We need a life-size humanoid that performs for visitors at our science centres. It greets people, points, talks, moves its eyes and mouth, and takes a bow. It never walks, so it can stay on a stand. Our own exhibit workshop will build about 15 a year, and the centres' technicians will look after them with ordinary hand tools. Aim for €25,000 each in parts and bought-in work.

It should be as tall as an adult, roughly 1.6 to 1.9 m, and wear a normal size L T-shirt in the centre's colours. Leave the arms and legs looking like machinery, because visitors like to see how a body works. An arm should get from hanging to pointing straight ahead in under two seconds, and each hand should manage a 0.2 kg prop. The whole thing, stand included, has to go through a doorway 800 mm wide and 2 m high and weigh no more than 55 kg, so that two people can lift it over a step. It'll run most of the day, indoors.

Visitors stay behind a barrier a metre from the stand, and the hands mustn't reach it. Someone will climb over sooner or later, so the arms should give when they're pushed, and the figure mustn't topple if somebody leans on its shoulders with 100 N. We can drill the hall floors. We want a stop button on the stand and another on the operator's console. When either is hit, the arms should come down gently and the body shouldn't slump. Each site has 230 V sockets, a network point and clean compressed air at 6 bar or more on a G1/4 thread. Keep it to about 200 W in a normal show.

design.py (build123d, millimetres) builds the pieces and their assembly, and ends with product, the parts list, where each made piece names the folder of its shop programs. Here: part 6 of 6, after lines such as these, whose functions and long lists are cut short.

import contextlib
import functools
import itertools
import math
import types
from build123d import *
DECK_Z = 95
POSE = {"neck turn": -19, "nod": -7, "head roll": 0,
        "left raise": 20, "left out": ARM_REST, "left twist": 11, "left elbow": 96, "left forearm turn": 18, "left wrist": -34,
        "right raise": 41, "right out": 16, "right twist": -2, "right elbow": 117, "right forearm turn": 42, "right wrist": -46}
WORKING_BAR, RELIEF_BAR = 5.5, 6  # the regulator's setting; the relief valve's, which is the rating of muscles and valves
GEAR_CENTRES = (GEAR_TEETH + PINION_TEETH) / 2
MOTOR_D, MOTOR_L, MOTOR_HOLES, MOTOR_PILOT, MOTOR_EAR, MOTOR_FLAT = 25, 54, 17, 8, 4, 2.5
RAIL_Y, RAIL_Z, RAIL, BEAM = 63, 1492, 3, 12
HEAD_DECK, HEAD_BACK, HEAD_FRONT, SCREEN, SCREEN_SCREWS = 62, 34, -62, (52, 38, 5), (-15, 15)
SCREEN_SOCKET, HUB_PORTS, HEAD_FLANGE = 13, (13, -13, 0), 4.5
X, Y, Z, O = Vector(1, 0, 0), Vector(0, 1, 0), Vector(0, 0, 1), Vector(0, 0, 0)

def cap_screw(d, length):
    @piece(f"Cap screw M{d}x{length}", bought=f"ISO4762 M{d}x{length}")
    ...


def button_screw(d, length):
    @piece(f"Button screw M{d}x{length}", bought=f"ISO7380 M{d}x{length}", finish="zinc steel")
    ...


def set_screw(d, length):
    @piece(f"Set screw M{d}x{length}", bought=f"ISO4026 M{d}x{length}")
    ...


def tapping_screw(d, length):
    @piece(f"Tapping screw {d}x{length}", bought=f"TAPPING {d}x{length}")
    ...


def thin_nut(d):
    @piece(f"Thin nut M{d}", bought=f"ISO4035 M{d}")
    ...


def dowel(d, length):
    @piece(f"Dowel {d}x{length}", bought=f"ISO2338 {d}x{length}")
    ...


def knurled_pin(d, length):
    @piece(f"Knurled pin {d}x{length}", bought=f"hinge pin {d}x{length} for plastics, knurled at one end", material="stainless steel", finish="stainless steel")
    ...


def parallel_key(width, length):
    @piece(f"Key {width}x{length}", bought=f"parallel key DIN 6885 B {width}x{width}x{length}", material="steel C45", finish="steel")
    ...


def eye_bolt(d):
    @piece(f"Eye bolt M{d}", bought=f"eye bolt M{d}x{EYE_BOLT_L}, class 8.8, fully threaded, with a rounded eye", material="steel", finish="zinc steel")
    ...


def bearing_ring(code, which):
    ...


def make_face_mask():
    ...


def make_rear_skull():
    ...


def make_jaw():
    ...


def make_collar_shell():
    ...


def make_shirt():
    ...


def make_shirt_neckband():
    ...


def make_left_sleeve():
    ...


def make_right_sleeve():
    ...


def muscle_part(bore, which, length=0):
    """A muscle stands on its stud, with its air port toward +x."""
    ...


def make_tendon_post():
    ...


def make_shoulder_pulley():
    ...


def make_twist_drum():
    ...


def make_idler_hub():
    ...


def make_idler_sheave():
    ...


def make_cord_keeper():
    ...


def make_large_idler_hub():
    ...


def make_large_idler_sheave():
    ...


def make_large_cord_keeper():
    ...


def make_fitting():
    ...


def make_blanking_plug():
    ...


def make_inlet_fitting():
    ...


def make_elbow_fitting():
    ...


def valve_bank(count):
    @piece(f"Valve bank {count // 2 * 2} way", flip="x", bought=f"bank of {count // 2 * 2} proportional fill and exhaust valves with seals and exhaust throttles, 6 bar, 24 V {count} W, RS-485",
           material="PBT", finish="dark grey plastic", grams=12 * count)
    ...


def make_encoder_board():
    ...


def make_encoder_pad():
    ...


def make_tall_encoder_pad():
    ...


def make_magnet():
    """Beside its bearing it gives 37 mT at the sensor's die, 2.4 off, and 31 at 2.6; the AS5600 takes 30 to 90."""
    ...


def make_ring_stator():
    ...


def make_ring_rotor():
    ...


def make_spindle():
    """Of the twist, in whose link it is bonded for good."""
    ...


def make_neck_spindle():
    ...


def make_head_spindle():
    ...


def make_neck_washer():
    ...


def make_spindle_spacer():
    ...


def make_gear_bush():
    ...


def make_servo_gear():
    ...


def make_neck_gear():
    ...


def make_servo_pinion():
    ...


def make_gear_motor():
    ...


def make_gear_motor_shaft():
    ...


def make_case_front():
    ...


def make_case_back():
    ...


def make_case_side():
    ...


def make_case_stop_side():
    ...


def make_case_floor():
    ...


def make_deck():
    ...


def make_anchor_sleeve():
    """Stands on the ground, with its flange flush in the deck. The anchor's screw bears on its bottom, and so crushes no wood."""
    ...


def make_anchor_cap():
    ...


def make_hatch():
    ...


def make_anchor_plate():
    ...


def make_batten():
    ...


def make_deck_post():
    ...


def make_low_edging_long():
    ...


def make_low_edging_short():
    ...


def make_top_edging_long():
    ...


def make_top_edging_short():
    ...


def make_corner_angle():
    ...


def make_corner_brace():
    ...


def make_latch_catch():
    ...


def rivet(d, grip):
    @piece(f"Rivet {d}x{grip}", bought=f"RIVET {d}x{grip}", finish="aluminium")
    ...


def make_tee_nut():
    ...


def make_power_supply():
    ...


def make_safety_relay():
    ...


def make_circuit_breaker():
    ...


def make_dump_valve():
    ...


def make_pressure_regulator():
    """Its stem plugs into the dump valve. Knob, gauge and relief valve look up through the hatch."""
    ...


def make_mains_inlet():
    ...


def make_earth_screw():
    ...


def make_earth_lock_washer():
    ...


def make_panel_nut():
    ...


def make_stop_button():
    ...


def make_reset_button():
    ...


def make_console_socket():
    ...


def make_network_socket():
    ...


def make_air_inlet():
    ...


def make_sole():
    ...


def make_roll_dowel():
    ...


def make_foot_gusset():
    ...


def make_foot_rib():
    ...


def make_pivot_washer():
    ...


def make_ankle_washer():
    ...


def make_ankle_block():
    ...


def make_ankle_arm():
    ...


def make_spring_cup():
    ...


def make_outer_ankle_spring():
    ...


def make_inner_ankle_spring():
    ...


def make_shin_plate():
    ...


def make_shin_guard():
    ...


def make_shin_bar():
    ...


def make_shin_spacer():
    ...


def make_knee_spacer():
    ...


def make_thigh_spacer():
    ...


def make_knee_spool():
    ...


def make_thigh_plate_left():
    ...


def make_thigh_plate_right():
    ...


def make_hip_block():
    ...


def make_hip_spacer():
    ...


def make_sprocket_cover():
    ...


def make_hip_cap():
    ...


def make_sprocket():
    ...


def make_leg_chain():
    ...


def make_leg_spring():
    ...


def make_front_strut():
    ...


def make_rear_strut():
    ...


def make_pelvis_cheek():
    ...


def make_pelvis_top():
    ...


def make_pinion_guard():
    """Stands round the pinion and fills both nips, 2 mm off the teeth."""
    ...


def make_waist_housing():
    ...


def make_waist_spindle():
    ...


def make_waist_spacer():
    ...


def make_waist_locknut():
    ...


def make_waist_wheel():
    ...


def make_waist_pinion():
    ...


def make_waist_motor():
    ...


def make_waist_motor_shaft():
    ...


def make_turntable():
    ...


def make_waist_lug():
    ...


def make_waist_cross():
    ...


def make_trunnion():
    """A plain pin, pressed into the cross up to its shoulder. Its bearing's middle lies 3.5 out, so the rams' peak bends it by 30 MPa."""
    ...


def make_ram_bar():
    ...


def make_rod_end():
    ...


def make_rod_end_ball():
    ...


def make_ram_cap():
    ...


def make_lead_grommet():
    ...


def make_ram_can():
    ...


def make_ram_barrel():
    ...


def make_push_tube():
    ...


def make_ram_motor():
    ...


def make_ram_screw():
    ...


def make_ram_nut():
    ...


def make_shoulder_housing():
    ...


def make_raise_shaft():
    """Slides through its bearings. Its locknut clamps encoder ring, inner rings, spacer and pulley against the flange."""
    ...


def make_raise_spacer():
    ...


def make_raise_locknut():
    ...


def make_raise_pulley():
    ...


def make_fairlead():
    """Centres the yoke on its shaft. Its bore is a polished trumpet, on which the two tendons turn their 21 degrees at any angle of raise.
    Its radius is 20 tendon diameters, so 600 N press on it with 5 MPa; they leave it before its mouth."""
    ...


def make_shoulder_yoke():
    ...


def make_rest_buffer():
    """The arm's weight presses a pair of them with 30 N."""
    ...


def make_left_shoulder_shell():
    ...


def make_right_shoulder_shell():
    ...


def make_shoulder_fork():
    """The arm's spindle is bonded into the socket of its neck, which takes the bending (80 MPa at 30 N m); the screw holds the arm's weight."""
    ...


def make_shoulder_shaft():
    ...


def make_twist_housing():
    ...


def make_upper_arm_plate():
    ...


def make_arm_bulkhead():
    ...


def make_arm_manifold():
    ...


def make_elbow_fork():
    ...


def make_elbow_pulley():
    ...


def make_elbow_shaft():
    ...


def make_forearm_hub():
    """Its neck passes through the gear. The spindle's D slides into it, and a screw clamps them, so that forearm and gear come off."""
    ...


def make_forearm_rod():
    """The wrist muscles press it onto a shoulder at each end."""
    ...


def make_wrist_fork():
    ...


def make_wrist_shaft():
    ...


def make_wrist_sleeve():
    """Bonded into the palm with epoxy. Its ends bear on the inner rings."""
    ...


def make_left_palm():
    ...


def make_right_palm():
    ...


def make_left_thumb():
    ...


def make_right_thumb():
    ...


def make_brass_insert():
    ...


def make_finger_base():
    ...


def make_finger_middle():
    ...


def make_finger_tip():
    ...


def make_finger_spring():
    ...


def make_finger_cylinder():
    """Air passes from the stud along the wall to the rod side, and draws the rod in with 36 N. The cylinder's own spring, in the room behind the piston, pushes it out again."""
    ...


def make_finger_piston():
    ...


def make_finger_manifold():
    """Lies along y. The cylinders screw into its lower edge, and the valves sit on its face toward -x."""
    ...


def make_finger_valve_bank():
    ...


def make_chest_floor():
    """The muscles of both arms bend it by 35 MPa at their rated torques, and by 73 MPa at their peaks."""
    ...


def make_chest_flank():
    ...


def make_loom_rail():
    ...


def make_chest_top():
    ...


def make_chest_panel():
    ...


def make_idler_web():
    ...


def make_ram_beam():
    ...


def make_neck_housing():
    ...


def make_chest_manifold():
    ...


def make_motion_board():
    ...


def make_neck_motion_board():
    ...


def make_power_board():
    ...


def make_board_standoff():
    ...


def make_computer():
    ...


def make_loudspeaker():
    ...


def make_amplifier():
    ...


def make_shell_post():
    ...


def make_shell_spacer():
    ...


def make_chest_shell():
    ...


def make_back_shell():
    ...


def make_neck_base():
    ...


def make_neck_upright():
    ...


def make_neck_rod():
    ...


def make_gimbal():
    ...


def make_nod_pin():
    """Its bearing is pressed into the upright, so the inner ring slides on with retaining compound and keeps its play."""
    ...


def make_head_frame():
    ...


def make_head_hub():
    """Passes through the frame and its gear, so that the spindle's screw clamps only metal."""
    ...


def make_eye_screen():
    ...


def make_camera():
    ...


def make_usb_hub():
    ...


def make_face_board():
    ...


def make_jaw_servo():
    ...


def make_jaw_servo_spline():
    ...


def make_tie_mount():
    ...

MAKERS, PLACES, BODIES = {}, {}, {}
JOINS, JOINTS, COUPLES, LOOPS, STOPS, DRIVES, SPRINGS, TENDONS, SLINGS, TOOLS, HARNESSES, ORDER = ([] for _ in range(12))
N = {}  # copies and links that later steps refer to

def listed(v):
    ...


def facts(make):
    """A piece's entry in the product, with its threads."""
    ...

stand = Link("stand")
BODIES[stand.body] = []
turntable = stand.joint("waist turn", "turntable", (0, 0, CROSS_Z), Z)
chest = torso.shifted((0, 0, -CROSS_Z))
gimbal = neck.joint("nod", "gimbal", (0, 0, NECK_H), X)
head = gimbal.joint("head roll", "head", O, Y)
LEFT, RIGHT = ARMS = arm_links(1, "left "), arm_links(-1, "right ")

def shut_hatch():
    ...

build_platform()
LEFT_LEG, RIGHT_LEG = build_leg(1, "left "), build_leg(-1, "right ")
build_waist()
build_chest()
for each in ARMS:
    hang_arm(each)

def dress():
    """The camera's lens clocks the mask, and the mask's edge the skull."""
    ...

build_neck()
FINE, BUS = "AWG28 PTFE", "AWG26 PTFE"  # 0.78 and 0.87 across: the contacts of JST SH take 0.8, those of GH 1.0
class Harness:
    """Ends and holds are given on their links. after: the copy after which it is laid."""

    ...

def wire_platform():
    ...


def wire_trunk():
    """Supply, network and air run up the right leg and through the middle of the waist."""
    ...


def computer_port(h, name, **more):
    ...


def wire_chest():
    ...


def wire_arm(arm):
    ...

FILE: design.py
def wire_head():
    h = Harness("neck")
    h.plug("board", RIGHT.board, "J3")
    for k, name in enumerate(("neck turn", "nod", "head roll")):
        h.motor(name, 1 + 2 * k)
        h.encoder(name, 1 + k, 8 + 3 * k)
    h.hold("window", chest, (-8, 0, 1450), Y)
    h.mount("rail", chest, N["rail"], (-8, RAIL_Y + RAIL, RAIL_Z), Y, Z, 5)
    h.hold("gimbal", gimbal, (-12, MOTOR_D / 2 + 2.5, -GEAR_CENTRES), -X, N["nod motor"])
    h.run("board", 90, (-20, -60, 1448), (-9, -30, 1450), "window")
    h.run("window", 100, (-2, 20, 1470), (0, -2, 1510), "neck turn", cover="twisted")
    h.run("window", 100, (0, 46, 1456), "neck turn motor", cover="twisted")
    h.run("window", 110, (-8, 50, 1446), "rail", cover="sleeve")
    h.run("rail", 250, (-6, 82, 1585), (14, 104, 1622), (22, 70, 1644), "gimbal", cover="sleeve")
    h.run("gimbal", 39, (-34, 10, -38), "nod motor", link=gimbal)
    h.run("gimbal", 80, (-34, 4, -22), (-30, -20, -8), "head roll", link=gimbal, cover="twisted")
    h.run("gimbal", 155, (-36, 10, -14), (-24, -10, 30), (-14, -50, 38), "head roll motor", link=gimbal, cover="twisted")
    h.run("gimbal", 70, (-50, 17, -38), "nod", link=gimbal, cover="twisted")

    h = Harness("head")
    computer_port(h, "head")
    h.plug("board", RIGHT.board, "J7")
    h.plug("face", "Face board-1", keyed="by its colours")
    h.socket("hub", "USB hub-1", "JST SH 4", (0, 12, 7), Y, X)
    h.hold("window", chest, (4, -10, 1452), Y)
    h.mount("rail", chest, N["rail"], (8, RAIL_Y + RAIL, RAIL_Z), Y, Z, 5)
    h.mount("skull", head, N["head frame"], (0, HEAD_BACK - 8, HEAD_DECK), Z, -Y, 5)
    h.run("computer", 245, (88, -66, 1324), (30, -74, 1350), (4, -50, 1430), "window")
    h.run("board", 120, (-40, -56, 1466), (-4, -44, 1458), "window", cover="twisted")
    h.run("window", 125, (6, 50, 1445), "rail", cover="sleeve")
    h.run("rail", 320, (14, 82, 1585), (36, 124, 1650), head.point((0, 76, 42)), "skull", cover="sleeve")
    h.run("skull", 28, "hub")
    h.run("skull", 135, (34, -6, 66), (52, -50, 44), "face", link=head, cover="twisted")
    h.cable("flexible USB cable", 2.8, "computer", "hub", amps=0.5)
    h.wires("+5V JAW GLOW GND", "board", "face", FINE, "red orange white black", 0.5)
    for x, name, copy, at, out in zip(HUB_PORTS, ("left eye", "right eye", "camera"), ("Eye screen-1", "Eye screen-2", "Camera-1"), [(0, SCREEN_SOCKET, -SCREEN[2])] * 2 + [(0, 11, 4)], (-Z, -Z, Y)):
        h = Harness(name)
        h.socket("hub", "USB hub-1", "JST SH 4", (x, 0, 11), Z, X, keyed="any port serves")
        h.socket("unit", copy, "JST SH 4", at, out, X)
        h.run("hub", 120 if name == "camera" else 85, "unit", cover="twisted")
        h.wires("VBUS D- D+ GND", "hub", "unit", FINE, "red white green black", 0.2)
    h = Harness("jaw")
    h.plug("board", "Face board-1", "J2")
    h.socket("servo", "Jaw servo-1", "lead", (-6, 0, -23), -X, Y)
    h.run("board", 26, "servo")
    h.wires("+5V JAW GND", "board", "servo", FINE, "red orange brown", 0.3)


wire_platform()
wire_trunk()
wire_chest()
for each in ARMS:
    wire_arm(each)
wire_head()
shut_hatch()
dress()


if __name__ == "__main__":
    assembly = Compound(children=[
        *[at * make_case_floor() for at in PLACES["Case floor"]],  # Case floor
        *[at * make_tee_nut() for at in PLACES["Tee nut"]],  # Tee nut
        *[at * make_case_front() for at in PLACES["Case front"]],  # Case front
        *[at * make_batten() for at in PLACES["Batten"]],  # Batten
        *[at * tapping_screw(3.5, 25)() for at in PLACES["Tapping screw 3.5x25"]],  # Tapping screw 3.5x25
        *[at * make_low_edging_long() for at in PLACES["Low edging long"]],  # Low edging long
        *[at * make_top_edging_long() for at in PLACES["Top edging long"]],  # Top edging long
        *[at * rivet(4, 13.5)() for at in PLACES["Rivet 4x13.5"]],  # Rivet 4x13.5
        *[at * make_latch_catch() for at in PLACES["Latch catch"]],  # Latch catch
        *[at * tapping_screw(3.5, 13)() for at in PLACES["Tapping screw 3.5x13"]],  # Tapping screw 3.5x13
        *[at * make_case_side() for at in PLACES["Case side"]],  # Case side
        *[at * make_low_edging_short() for at in PLACES["Low edging short"]],  # Low edging short
        *[at * make_top_edging_short() for at in PLACES["Top edging short"]],  # Top edging short
        *[at * make_case_back() for at in PLACES["Case back"]],  # Case back
        *[at * make_deck_post() for at in PLACES["Deck post"]],  # Deck post
        *[at * make_case_stop_side() for at in PLACES["Case stop side"]],  # Case stop side
        *[at * make_corner_angle() for at in PLACES["Corner angle"]],  # Corner angle
        *[at * make_corner_brace() for at in PLACES["Corner brace"]],  # Corner brace
        *[at * rivet(4, 14.7)() for at in PLACES["Rivet 4x14.7"]],  # Rivet 4x14.7
        *[at * make_power_supply() for at in PLACES["Power supply"]],  # Power supply
        *[at * button_screw(4, 10)() for at in PLACES["Button screw M4x10"]],  # Button screw M4x10
        *[at * make_safety_relay() for at in PLACES["Safety relay"]],  # Safety relay
        *[at * make_circuit_breaker() for at in PLACES["Circuit breaker"]],  # Circuit breaker
        *[at * make_dump_valve() for at in PLACES["Dump valve"]],  # Dump valve
        *[at * make_pressure_regulator() for at in PLACES["Pressure regulator"]],  # Pressure regulator
        *[at * make_tie_mount() for at in PLACES["Tie mount"]],  # Tie mount
        *[at * make_mains_inlet() for at in PLACES["Mains inlet"]],  # Mains inlet
        *[at * make_console_socket() for at in PLACES["Console socket"]],  # Console socket
        *[at * make_panel_nut() for at in PLACES["Panel nut"]],  # Panel nut
        *[at * make_network_socket() for at in PLACES["Network socket"]],  # Network socket
        *[at * make_air_inlet() for at in PLACES["Air inlet"]],  # Air inlet
        *[at * make_stop_button() for at in PLACES["Stop button"]],  # Stop button
        *[at * make_reset_button() for at in PLACES["Reset button"]],  # Reset button
        *[at * make_deck() for at in PLACES["Deck"]],  # Deck
        *[at * make_anchor_sleeve() for at in PLACES["Anchor sleeve"]],  # Anchor sleeve
        *[at * make_anchor_cap() for at in PLACES["Anchor cap"]],  # Anchor cap
        *[at * make_anchor_plate() for at in PLACES["Anchor plate"]],  # Anchor plate
        *[at * button_screw(5, 25)() for at in PLACES["Button screw M5x25"]],  # Button screw M5x25
        *[at * tapping_screw(4.2, 32)() for at in PLACES["Tapping screw 4.2x32"]],  # Tapping screw 4.2x32
        *[at * make_earth_lock_washer() for at in PLACES["Earth lock washer"]],  # Earth lock washer
        *[at * make_earth_screw() for at in PLACES["Earth screw"]],  # Earth screw
        *[at * make_sole() for at in PLACES["Sole"]],  # Sole
        *[at * make_foot_gusset() for at in PLACES["Foot gusset"]],  # Foot gusset
        *[at * make_foot_rib() for at in PLACES["Foot rib"]],  # Foot rib
        *[at * button_screw(8, 35)() for at in PLACES["Button screw M8x35"]],  # Button screw M8x35
        *[at * make_spring_cup() for at in PLACES["Spring cup"]],  # Spring cup
        *[at * cap_screw(8, 40)() for at in PLACES["Cap screw M8x40"]],  # Cap screw M8x40
        *[at * make_outer_ankle_spring() for at in PLACES["Outer ankle spring"]],  # Outer ankle spring
        *[at * make_inner_ankle_spring() for at in PLACES["Inner ankle spring"]],  # Inner ankle spring
        *[at * make_ankle_block() for at in PLACES["Ankle block"]],  # Ankle block
        *[at * make_shin_plate() for at in PLACES["Shin plate"]],  # Shin plate
        *[at * make_shin_bar() for at in PLACES["Shin bar"]],  # Shin bar
        *[at * make_shin_guard() for at in PLACES["Shin guard"]],  # Shin guard
        *[at * make_shin_spacer() for at in PLACES["Shin spacer"]],  # Shin spacer
        *[at * make_knee_spool() for at in PLACES["Knee spool"]],  # Knee spool
        *[at * button_screw(5, 16)() for at in PLACES["Button screw M5x16"]],  # Button screw M5x16
        *[at * make_ankle_arm() for at in PLACES["Ankle arm"]],  # Ankle arm
        *[at * make_thigh_plate_right() for at in PLACES["Thigh plate right"]],  # Thigh plate right
        *[at * make_knee_spacer() for at in PLACES["Knee spacer"]],  # Knee spacer
        *[at * make_thigh_spacer() for at in PLACES["Thigh spacer"]],  # Thigh spacer
        *[at * make_leg_spring() for at in PLACES["Leg spring"]],  # Leg spring
        *[at * make_front_strut() for at in PLACES["Front strut"]],  # Front strut
        *[at * make_rear_strut() for at in PLACES["Rear strut"]],  # Rear strut
        *[at * make_hip_spacer() for at in PLACES["Hip spacer"]],  # Hip spacer
        *[at * make_hip_block() for at in PLACES["Hip block"]],  # Hip block
        *[at * dowel(5, 30)() for at in PLACES["Dowel 5x30"]],  # Dowel 5x30
        *[at * make_sprocket() for at in PLACES["Sprocket"]],  # Sprocket
        *[at * make_sprocket_cover() for at in PLACES["Sprocket cover"]],  # Sprocket cover
        *[at * make_thigh_plate_left() for at in PLACES["Thigh plate left"]],  # Thigh plate left
        *[at * make_hip_cap() for at in PLACES["Hip cap"]],  # Hip cap
        *[at * button_screw(8, 55)() for at in PLACES["Button screw M8x55"]],  # Button screw M8x55
        *[at * button_screw(8, 40)() for at in PLACES["Button screw M8x40"]],  # Button screw M8x40
        *[at * button_screw(5, 12)() for at in PLACES["Button screw M5x12"]],  # Button screw M5x12
        *[at * button_screw(8, 25)() for at in PLACES["Button screw M8x25"]],  # Button screw M8x25
        *[at * make_leg_chain() for at in PLACES["Leg chain"]],  # Leg chain
        *[at * button_screw(8, 45)() for at in PLACES["Button screw M8x45"]],  # Button screw M8x45
        *[at * make_ankle_washer() for at in PLACES["Ankle washer"]],  # Ankle washer
        *[at * make_roll_dowel() for at in PLACES["Roll dowel"]],  # Roll dowel
        *[at * make_pelvis_top() for at in PLACES["Pelvis top"]],  # Pelvis top
        *[at * make_pelvis_cheek() for at in PLACES["Pelvis cheek"]],  # Pelvis cheek
        *[at * make_waist_housing() for at in PLACES["Waist housing"]],  # Waist housing
        *[at * bearing_ring("6005", "outer")() for at in PLACES["Bearing 6005 outer"]],  # Bearing 6005 outer
        *[at * bearing_ring("6005", "inner")() for at in PLACES["Bearing 6005 inner"]],  # Bearing 6005 inner
        *[at * make_waist_spacer() for at in PLACES["Waist spacer"]],  # Waist spacer

        *[at * make_waist_motor() for at in PLACES["Waist motor"]],  # Waist motor
        *[at * make_waist_motor_shaft() for at in PLACES["Waist motor shaft"]],  # Waist motor shaft
        *[at * button_screw(4, 16)() for at in PLACES["Button screw M4x16"]],  # Button screw M4x16
        *[at * make_ring_stator() for at in PLACES["Ring encoder stator"]],  # Ring encoder stator
        *[at * make_ring_rotor() for at in PLACES["Ring encoder rotor"]],  # Ring encoder rotor
        *[at * button_screw(3, 8)() for at in PLACES["Button screw M3x8"]],  # Button screw M3x8
        *[at * make_waist_wheel() for at in PLACES["Waist wheel"]],  # Waist wheel
        *[at * parallel_key(3, 16)() for at in PLACES["Key 3x16"]],  # Key 3x16
        *[at * make_waist_pinion() for at in PLACES["Waist pinion"]],  # Waist pinion
        *[at * set_screw(5, 6)() for at in PLACES["Set screw M5x6"]],  # Set screw M5x6
        *[at * make_pinion_guard() for at in PLACES["Pinion guard"]],  # Pinion guard
        *[at * button_screw(3, 10)() for at in PLACES["Button screw M3x10"]],  # Button screw M3x10
        *[at * make_turntable() for at in PLACES["Turntable"]],  # Turntable
        *[at * dowel(4, 10)() for at in PLACES["Dowel 4x10"]],  # Dowel 4x10
        *[at * button_screw(6, 16)() for at in PLACES["Button screw M6x16"]],  # Button screw M6x16
        *[at * make_waist_spindle() for at in PLACES["Waist spindle"]],  # Waist spindle
        *[at * make_waist_lug() for at in PLACES["Waist lug"]],  # Waist lug
        *[at * bearing_ring("F6900", "outer")() for at in PLACES["Bearing F6900 outer"]],  # Bearing F6900 outer
        *[at * bearing_ring("F6900", "inner")() for at in PLACES["Bearing F6900 inner"]],  # Bearing F6900 inner
        *[at * button_screw(5, 30)() for at in PLACES["Button screw M5x30"]],  # Button screw M5x30
        *[at * make_ram_bar() for at in PLACES["Ram bar"]],  # Ram bar
        *[at * button_screw(6, 35)() for at in PLACES["Button screw M6x35"]],  # Button screw M6x35
        *[at * make_waist_locknut() for at in PLACES["Waist locknut"]],  # Waist locknut
        *[at * make_pivot_washer() for at in PLACES["Pivot washer"]],  # Pivot washer
        *[at * make_waist_cross() for at in PLACES["Waist cross"]],  # Waist cross
        *[at * make_trunnion() for at in PLACES["Trunnion"]],  # Trunnion
        *[at * make_magnet() for at in PLACES["Encoder magnet"]],  # Encoder magnet
        *[at * make_encoder_pad() for at in PLACES["Encoder pad"]],  # Encoder pad
        *[at * make_encoder_board() for at in PLACES["Encoder board"]],  # Encoder board
        *[at * cap_screw(2, 8)() for at in PLACES["Cap screw M2x8"]],  # Cap screw M2x8
        *[at * make_tall_encoder_pad() for at in PLACES["Tall encoder pad"]],  # Tall encoder pad
        *[at * cap_screw(2, 10)() for at in PLACES["Cap screw M2x10"]],  # Cap screw M2x10
        *[at * make_chest_flank() for at in PLACES["Chest flank"]],  # Chest flank
        *[at * make_chest_floor() for at in PLACES["Chest floor"]],  # Chest floor
        *[at * make_idler_web() for at in PLACES["Idler web"]],  # Idler web
        *[at * make_ram_beam() for at in PLACES["Ram beam"]],  # Ram beam
        *[at * make_chest_panel() for at in PLACES["Chest panel"]],  # Chest panel
        *[at * make_chest_top() for at in PLACES["Chest top"]],  # Chest top
        *[at * cap_screw(5, 25)() for at in PLACES["Cap screw M5x25"]],  # Cap screw M5x25
        *[at * make_computer() for at in PLACES["Computer"]],  # Computer
        *[at * make_shell_post() for at in PLACES["Shell post"]],  # Shell post
        *[at * make_neck_housing() for at in PLACES["Neck housing"]],  # Neck housing
        *[at * bearing_ring("6901", "outer")() for at in PLACES["Bearing 6901 outer"]],  # Bearing 6901 outer
        *[at * bearing_ring("6901", "inner")() for at in PLACES["Bearing 6901 inner"]],  # Bearing 6901 inner
        *[at * make_spindle_spacer() for at in PLACES["Spindle spacer"]],  # Spindle spacer
        *[at * make_spindle() for at in PLACES["Spindle"]],  # Spindle
        *[at * make_neck_spindle() for at in PLACES["Neck spindle"]],  # Neck spindle
        *[at * make_neck_washer() for at in PLACES["Neck washer"]],  # Neck washer
        *[at * make_head_spindle() for at in PLACES["Head spindle"]],  # Head spindle
        *[at * button_screw(6, 20)() for at in PLACES["Button screw M6x20"]],  # Button screw M6x20
        *[at * make_gear_motor() for at in PLACES["Gear motor"]],  # Gear motor
        *[at * make_gear_motor_shaft() for at in PLACES["Gear motor shaft"]],  # Gear motor shaft
        *[at * make_chest_manifold() for at in PLACES["Chest manifold"]],  # Chest manifold
        *[at * valve_bank(9)() for at in PLACES["Valve bank 8 way"]],  # Valve bank 8 way
        *[at * cap_screw(3, 20)() for at in PLACES["Cap screw M3x20"]],  # Cap screw M3x20
        *[at * make_inlet_fitting() for at in PLACES["Inlet fitting"]],  # Inlet fitting
        *[at * muscle_part(20, "head")() for at in PLACES["Muscle 20 head"]],  # Muscle 20 head
        *[at * muscle_part(20, "membrane", 290)() for at in PLACES["Muscle 20 membrane 290"]],  # Muscle 20 membrane 290
        *[at * muscle_part(20, "membrane end")() for at in PLACES["Muscle 20 membrane end"]],  # Muscle 20 membrane end
        *[at * muscle_part(20, "tail")() for at in PLACES["Muscle 20 tail"]],  # Muscle 20 tail
        *[at * thin_nut(8)() for at in PLACES["Thin nut M8"]],  # Thin nut M8
        *[at * thin_nut(5)() for at in PLACES["Thin nut M5"]],  # Thin nut M5
        *[at * eye_bolt(5)() for at in PLACES["Eye bolt M5"]],  # Eye bolt M5
        *[at * make_fitting() for at in PLACES["Push-in fitting"]],  # Push-in fitting
        *[at * make_elbow_fitting() for at in PLACES["Push-in elbow"]],  # Push-in elbow
        *[at * make_shoulder_housing() for at in PLACES["Shoulder housing"]],  # Shoulder housing
        *[at * bearing_ring("6805", "outer")() for at in PLACES["Bearing 6805 outer"]],  # Bearing 6805 outer
        *[at * bearing_ring("6805", "inner")() for at in PLACES["Bearing 6805 inner"]],  # Bearing 6805 inner
        *[at * make_raise_spacer() for at in PLACES["Raise spacer"]],  # Raise spacer
        *[at * button_screw(4, 12)() for at in PLACES["Button screw M4x12"]],  # Button screw M4x12
        *[at * make_raise_pulley() for at in PLACES["Raise pulley"]],  # Raise pulley
        *[at * make_tendon_post() for at in PLACES["Tendon post"]],  # Tendon post
        *[at * parallel_key(5, 8)() for at in PLACES["Key 5x8"]],  # Key 5x8
        *[at * make_raise_locknut() for at in PLACES["Raise locknut"]],  # Raise locknut
        *[at * make_raise_shaft() for at in PLACES["Raise shaft"]],  # Raise shaft
        *[at * make_shoulder_yoke() for at in PLACES["Shoulder yoke"]],  # Shoulder yoke
        *[at * make_fairlead() for at in PLACES["Fairlead"]],  # Fairlead
        *[at * make_rest_buffer() for at in PLACES["Rest buffer"]],  # Rest buffer
        *[at * bearing_ring("F6901", "outer")() for at in PLACES["Bearing F6901 outer"]],  # Bearing F6901 outer
        *[at * bearing_ring("F6901", "inner")() for at in PLACES["Bearing F6901 inner"]],  # Bearing F6901 inner
        *[at * cap_screw(4, 12)() for at in PLACES["Cap screw M4x12"]],  # Cap screw M4x12
        *[at * make_large_idler_hub() for at in PLACES["Large idler hub"]],  # Large idler hub
        *[at * make_large_idler_sheave() for at in PLACES["Large idler sheave"]],  # Large idler sheave
        *[at * make_large_cord_keeper() for at in PLACES["Large cord keeper"]],  # Large cord keeper
        *[at * make_idler_hub() for at in PLACES["Idler hub"]],  # Idler hub
        *[at * make_idler_sheave() for at in PLACES["Idler sheave"]],  # Idler sheave
        *[at * make_cord_keeper() for at in PLACES["Cord keeper"]],  # Cord keeper
        *[at * muscle_part(20, "membrane", 230)() for at in PLACES["Muscle 20 membrane 230"]],  # Muscle 20 membrane 230
        *[at * muscle_part(10, "head")() for at in PLACES["Muscle 10 head"]],  # Muscle 10 head
        *[at * muscle_part(10, "membrane", 165)() for at in PLACES["Muscle 10 membrane 165"]],  # Muscle 10 membrane 165
        *[at * muscle_part(10, "membrane end")() for at in PLACES["Muscle 10 membrane end"]],  # Muscle 10 membrane end
        *[at * muscle_part(10, "tail")() for at in PLACES["Muscle 10 tail"]],  # Muscle 10 tail
        *[at * thin_nut(6)() for at in PLACES["Thin nut M6"]],  # Thin nut M6
        *[at * thin_nut(4)() for at in PLACES["Thin nut M4"]],  # Thin nut M4
        *[at * eye_bolt(4)() for at in PLACES["Eye bolt M4"]],  # Eye bolt M4
        *[at * make_loom_rail() for at in PLACES["Loom rail"]],  # Loom rail
        *[at * make_board_standoff() for at in PLACES["Board standoff"]],  # Board standoff
        *[at * make_motion_board() for at in PLACES["Motion board"]],  # Motion board
        *[at * button_screw(3, 6)() for at in PLACES["Button screw M3x6"]],  # Button screw M3x6
        *[at * make_neck_motion_board() for at in PLACES["Neck motion board"]],  # Neck motion board
        *[at * make_power_board() for at in PLACES["Power board"]],  # Power board
        *[at * make_loudspeaker() for at in PLACES["Loudspeaker"]],  # Loudspeaker
        *[at * make_amplifier() for at in PLACES["Amplifier"]],  # Amplifier
        *[at * make_ram_motor() for at in PLACES["Ram motor"]],  # Ram motor
        *[at * make_ram_screw() for at in PLACES["Ram screw"]],  # Ram screw
        *[at * make_ram_nut() for at in PLACES["Ram nut"]],  # Ram nut
        *[at * make_push_tube() for at in PLACES["Push tube"]],  # Push tube
        *[at * make_ram_barrel() for at in PLACES["Ram barrel"]],  # Ram barrel
        *[at * cap_screw(3, 16)() for at in PLACES["Cap screw M3x16"]],  # Cap screw M3x16
        *[at * cap_screw(3, 3)() for at in PLACES["Cap screw M3x3"]],  # Cap screw M3x3
        *[at * make_ram_can() for at in PLACES["Ram can"]],  # Ram can
        *[at * make_ram_cap() for at in PLACES["Ram cap"]],  # Ram cap
        *[at * make_lead_grommet() for at in PLACES["Lead grommet"]],  # Lead grommet
        *[at * button_screw(4, 8)() for at in PLACES["Button screw M4x8"]],  # Button screw M4x8
        *[at * make_rod_end() for at in PLACES["Rod end"]],  # Rod end
        *[at * make_rod_end_ball() for at in PLACES["Rod end ball"]],  # Rod end ball
        *[at * cap_screw(8, 30)() for at in PLACES["Cap screw M8x30"]],  # Cap screw M8x30
        *[at * make_twist_housing() for at in PLACES["Twist housing"]],  # Twist housing
        *[at * make_shoulder_fork() for at in PLACES["Shoulder fork"]],  # Shoulder fork
        *[at * make_twist_drum() for at in PLACES["Twist drum"]],  # Twist drum
        *[at * dowel(4, 14)() for at in PLACES["Dowel 4x14"]],  # Dowel 4x14
        *[at * button_screw(6, 12)() for at in PLACES["Button screw M6x12"]],  # Button screw M6x12
        *[at * make_shoulder_pulley() for at in PLACES["Shoulder pulley"]],  # Shoulder pulley
        *[at * dowel(4, 24)() for at in PLACES["Dowel 4x24"]],  # Dowel 4x24
        *[at * muscle_part(20, "membrane", 150)() for at in PLACES["Muscle 20 membrane 150"]],  # Muscle 20 membrane 150
        *[at * make_upper_arm_plate() for at in PLACES["Upper arm plate"]],  # Upper arm plate
        *[at * make_arm_bulkhead() for at in PLACES["Arm bulkhead"]],  # Arm bulkhead
        *[at * muscle_part(10, "membrane", 148)() for at in PLACES["Muscle 10 membrane 148"]],  # Muscle 10 membrane 148
        *[at * make_arm_manifold() for at in PLACES["Arm manifold"]],  # Arm manifold
        *[at * valve_bank(6)() for at in PLACES["Valve bank 6 way"]],  # Valve bank 6 way
        *[at * make_elbow_fork() for at in PLACES["Elbow fork"]],  # Elbow fork
        *[at * make_forearm_hub() for at in PLACES["Forearm hub"]],  # Forearm hub
        *[at * make_forearm_rod() for at in PLACES["Forearm rod"]],  # Forearm rod
        *[at * make_servo_gear() for at in PLACES["Servo gear"]],  # Servo gear
        *[at * muscle_part(10, "membrane", 112)() for at in PLACES["Muscle 10 membrane 112"]],  # Muscle 10 membrane 112
        *[at * make_wrist_fork() for at in PLACES["Wrist fork"]],  # Wrist fork
        *[at * bearing_ring("F686", "outer")() for at in PLACES["Bearing F686 outer"]],  # Bearing F686 outer
        *[at * bearing_ring("F686", "inner")() for at in PLACES["Bearing F686 inner"]],  # Bearing F686 inner
        *[at * make_left_palm() for at in PLACES["Left palm"]],  # Left palm
        *[at * make_wrist_sleeve() for at in PLACES["Wrist sleeve"]],  # Wrist sleeve
        *[at * knurled_pin(3, 24)() for at in PLACES["Knurled pin 3x24"]],  # Knurled pin 3x24
        *[at * make_finger_manifold() for at in PLACES["Finger manifold"]],  # Finger manifold
        *[at * make_finger_cylinder() for at in PLACES["Finger cylinder"]],  # Finger cylinder
        *[at * make_finger_piston() for at in PLACES["Finger piston"]],  # Finger piston
        *[at * make_blanking_plug() for at in PLACES["Blanking plug"]],  # Blanking plug
        *[at * make_finger_valve_bank() for at in PLACES["Finger valve bank"]],  # Finger valve bank
        *[at * button_screw(3, 20)() for at in PLACES["Button screw M3x20"]],  # Button screw M3x20
        *[at * make_finger_spring() for at in PLACES["Finger spring"]],  # Finger spring
        *[at * make_finger_base() for at in PLACES["Finger base"]],  # Finger base
        *[at * make_finger_middle() for at in PLACES["Finger middle"]],  # Finger middle
        *[at * knurled_pin(4, 16)() for at in PLACES["Knurled pin 4x16"]],  # Knurled pin 4x16
        *[at * make_finger_tip() for at in PLACES["Finger tip"]],  # Finger tip
        *[at * knurled_pin(4, 80)() for at in PLACES["Knurled pin 4x80"]],  # Knurled pin 4x80
        *[at * make_brass_insert() for at in PLACES["Brass insert"]],  # Brass insert
        *[at * make_left_thumb() for at in PLACES["Left thumb"]],  # Left thumb
        *[at * make_wrist_shaft() for at in PLACES["Wrist shaft"]],  # Wrist shaft
        *[at * set_screw(3, 4)() for at in PLACES["Set screw M3x4"]],  # Set screw M3x4
        *[at * make_servo_pinion() for at in PLACES["Servo pinion"]],  # Servo pinion
        *[at * make_elbow_pulley() for at in PLACES["Elbow pulley"]],  # Elbow pulley
        *[at * dowel(4, 35)() for at in PLACES["Dowel 4x35"]],  # Dowel 4x35
        *[at * make_elbow_shaft() for at in PLACES["Elbow shaft"]],  # Elbow shaft
        *[at * set_screw(4, 8)() for at in PLACES["Set screw M4x8"]],  # Set screw M4x8
        *[at * make_shoulder_shaft() for at in PLACES["Shoulder shaft"]],  # Shoulder shaft
        *[at * set_screw(4, 10)() for at in PLACES["Set screw M4x10"]],  # Set screw M4x10
        *[at * thin_nut(10)() for at in PLACES["Thin nut M10"]],  # Thin nut M10
        *[at * make_right_palm() for at in PLACES["Right palm"]],  # Right palm
        *[at * make_right_thumb() for at in PLACES["Right thumb"]],  # Right thumb
        *[at * make_gear_bush() for at in PLACES["Gear bush"]],  # Gear bush
        *[at * make_neck_base() for at in PLACES["Neck base"]],  # Neck base
        *[at * make_neck_gear() for at in PLACES["Neck gear"]],  # Neck gear
        *[at * make_gimbal() for at in PLACES["Gimbal"]],  # Gimbal
        *[at * make_nod_pin() for at in PLACES["Nod pin"]],  # Nod pin
        *[at * make_neck_upright() for at in PLACES["Neck upright"]],  # Neck upright
        *[at * make_neck_rod() for at in PLACES["Neck rod"]],  # Neck rod
        *[at * make_head_frame() for at in PLACES["Head frame"]],  # Head frame
        *[at * make_head_hub() for at in PLACES["Head hub"]],  # Head hub
        *[at * button_screw(4, 20)() for at in PLACES["Button screw M4x20"]],  # Button screw M4x20
        *[at * make_eye_screen() for at in PLACES["Eye screen"]],  # Eye screen
        *[at * make_camera() for at in PLACES["Camera"]],  # Camera
        *[at * make_usb_hub() for at in PLACES["USB hub"]],  # USB hub
        *[at * tapping_screw(2.9, 13)() for at in PLACES["Tapping screw 2.9x13"]],  # Tapping screw 2.9x13
        *[at * make_face_board() for at in PLACES["Face board"]],  # Face board
        *[at * tapping_screw(2.9, 9.5)() for at in PLACES["Tapping screw 2.9x9.5"]],  # Tapping screw 2.9x9.5
        *[at * make_jaw_servo() for at in PLACES["Jaw servo"]],  # Jaw servo
        *[at * make_jaw_servo_spline() for at in PLACES["Jaw servo spline"]],  # Jaw servo spline
        *[at * tapping_screw(2.2, 6.5)() for at in PLACES["Tapping screw 2.2x6.5"]],  # Tapping screw 2.2x6.5
        *[at * make_jaw() for at in PLACES["Jaw"]],  # Jaw
        *[at * cap_screw(2, 6)() for at in PLACES["Cap screw M2x6"]],  # Cap screw M2x6
        *[at * make_hatch() for at in PLACES["Hatch"]],  # Hatch
        *[at * make_collar_shell() for at in PLACES["Collar shell"]],  # Collar shell
        *[at * make_face_mask() for at in PLACES["Face mask"]],  # Face mask
        *[at * make_rear_skull() for at in PLACES["Rear skull"]],  # Rear skull
        *[at * tapping_screw(2.9, 22)() for at in PLACES["Tapping screw 2.9x22"]],  # Tapping screw 2.9x22
        *[at * make_chest_shell() for at in PLACES["Chest shell"]],  # Chest shell
        *[at * make_shell_spacer() for at in PLACES["Shell spacer"]],  # Shell spacer
        *[at * make_back_shell() for at in PLACES["Back shell"]],  # Back shell
        *[at * button_screw(4, 25)() for at in PLACES["Button screw M4x25"]],  # Button screw M4x25
        *[at * make_left_shoulder_shell() for at in PLACES["Left shoulder shell"]],  # Left shoulder shell
        *[at * button_screw(4, 30)() for at in PLACES["Button screw M4x30"]],  # Button screw M4x30
        *[at * make_right_shoulder_shell() for at in PLACES["Right shoulder shell"]],  # Right shoulder shell
        *[at * make_shirt_neckband() for at in PLACES["Shirt neckband"]],  # Shirt neckband
        *[at * make_shirt() for at in PLACES["Shirt"]],  # Shirt
        *[at * make_left_sleeve() for at in PLACES["Left sleeve"]],  # Left sleeve
        *[at * make_right_sleeve() for at in PLACES["Right sleeve"]],  # Right sleeve
    ])

    def gesture(seconds, angles):
        return {"move": {name: angle - POSE.get(name, 0) for name, angle in angles.items()}, "seconds": seconds}

    def arm_at(side, *angles, fingers=(0, 0, 0, 0)):
        names = ("raise", "out", "twist", "elbow", "forearm turn", "wrist", "index finger", "middle finger", "ring finger", "little finger")
        return {f"{side} {name}": angle for name, angle in zip(names, angles + fingers)}

    def body_at(*angles):
        return dict(zip(("waist turn", "waist bend", "waist sway", "neck turn", "nod", "head roll", "jaw"), angles))

    def air_way(inlet, outlet):
        inside = lambda port: listed(Vector(N[port]["at"]) - Vector(N[port]["out"]) * 2)
        return {"of": "air", "bar": RELIEF_BAR, "in": inside(inlet), "out": inside(outlet), "bore": 2}

    greet = body_at(-14, 0, 6, -32, -6, 9, 10) | arm_at("right", 82, 23, -10, 88, -60, -20) | arm_at("left", 10, 8, 0, 35, 0, 0, fingers=(25, 30, 35, 40))
    point = body_at(15, -3, -4, 36, -3, -8, 0) | arm_at("right", 18, 10, 0, 85, 0, 15, fingers=(62, 62, 62, 62)) | arm_at("left", 70, 25, 0, 25, -60, 0, fingers=(0, 62, 62, 62))
    embrace = body_at(0, -8, 0, 0, -11, 0, 11) | arm_at("right", 35, 25, 30, 55, 65, -25) | arm_at("left", 35, 25, 30, 55, 65, -25)
    bow = body_at(0, 10, 0, 0, 13, 0, 0) | arm_at("right", 28, 10, -24, 95, 0, 25, fingers=(15, 20, 25, 30)) | arm_at("left", 10, 22, 10, 25, 40, 20)
    product = {
        "name": "RoboThespian humanoid on its flight-case platform",
        "yearly": 15,
        "pieces": {title: facts(make) for title, make in MAKERS.items()},
        "bodies": BODIES, "joins": JOINS, "joints": JOINTS, "stops": STOPS, "loops": LOOPS, "couples": COUPLES, "springs": SPRINGS, "slings": SLINGS,
        "drives": DRIVES, "tools": TOOLS,
        # Rails, with the amps of all loads at their ratings, and with every bridge at its limit
        #   Mains  100 to 250 V, inlet with switch and 6.3 A fuse, to the power supply.
        #   +24V   power supply, 21 A (13.5, 17.7).  +24VM: the same through the safety relay. Each way out of the tray has its breaker:
        #     BODY  12 A, of +24VM (8.4, 11.9): by trunk and power board to the motion board.
        #     NECK   5 A, of +24VM (2.9, 3.6): likewise to the neck motion board.
        #     +24V   4 A (2.1): to the power board's fuses: computer 2 A, amplifier 2 A, each motion board's controller 1 A.
        #     DUMP   1 A, of +24VM (0.1): dump valve.
        #   +5V    converter on the neck motion board, from NECK, 1 A: face board and jaw servo.
        #   +3V3   converter on each motion board, from +24V, 0.5 A: controller and encoders.
        #   Air    6 to 10 bar at the inlet, 5.5 behind the regulator, whose relief valve opens at 6; by the dump valve and the trunk to the chest manifold, and on through each arm's manifold to its hand.
        # Motion board, on the left
        #   J3, trunk: waist turn (U1, limited to 2.9 A) and both rams (U2 and U3, 3.9 A); encoders of waist turn, bend and sway.
        # Neck motion board, on the right
        #   J3, neck harness: neck turn, nod and head roll (U1 to U3, 0.67 A) with their encoders.  J6: chest valves.  J7, head harness: face board, jaw servo.
        # Both motion boards
        #   J4, arm harness: forearm motor (U4, 0.67 A); arm and finger valves on RS-485; encoders of twist, elbow, forearm and wrist.
        #   J5, shoulder harness: encoders of raise and out.  J2: USB to the computer.
        #   Each encoder is programmed to give its whole 3.3 V over its joint's range. Its line is twisted with its own return, and filtered at the board.
        # The computer drives eyes and camera through the head's USB hub, and the loudspeaker through the amplifier.
        # There are two stop buttons: one in the tray's side, and one at hand height on the operator's console, which plugs into the console socket.
        # Either opens the safety relay, which cuts every motor and valve and dumps the air; the reset button restores it.
        "cables": TENDONS,
        "harnesses": HARNESSES,
        "order": ORDER,
        "show": [gesture(1.2, greet), gesture(1.4, point), gesture(1.2, embrace), gesture(1.3, bow), gesture(1.2, {name: POSE.get(name, 0) for name in bow})],
        "spec": {"grams": 48800, "size": [None, None, DECK_Z + 1750], "volts": 230, "watts": 200, "mates": [["Air inlet-1", "G1/4"]],
                 "flows": [air_way("air inlet", "left arm feed"), air_way("left arm supply", "left arm supply on")]},
    }
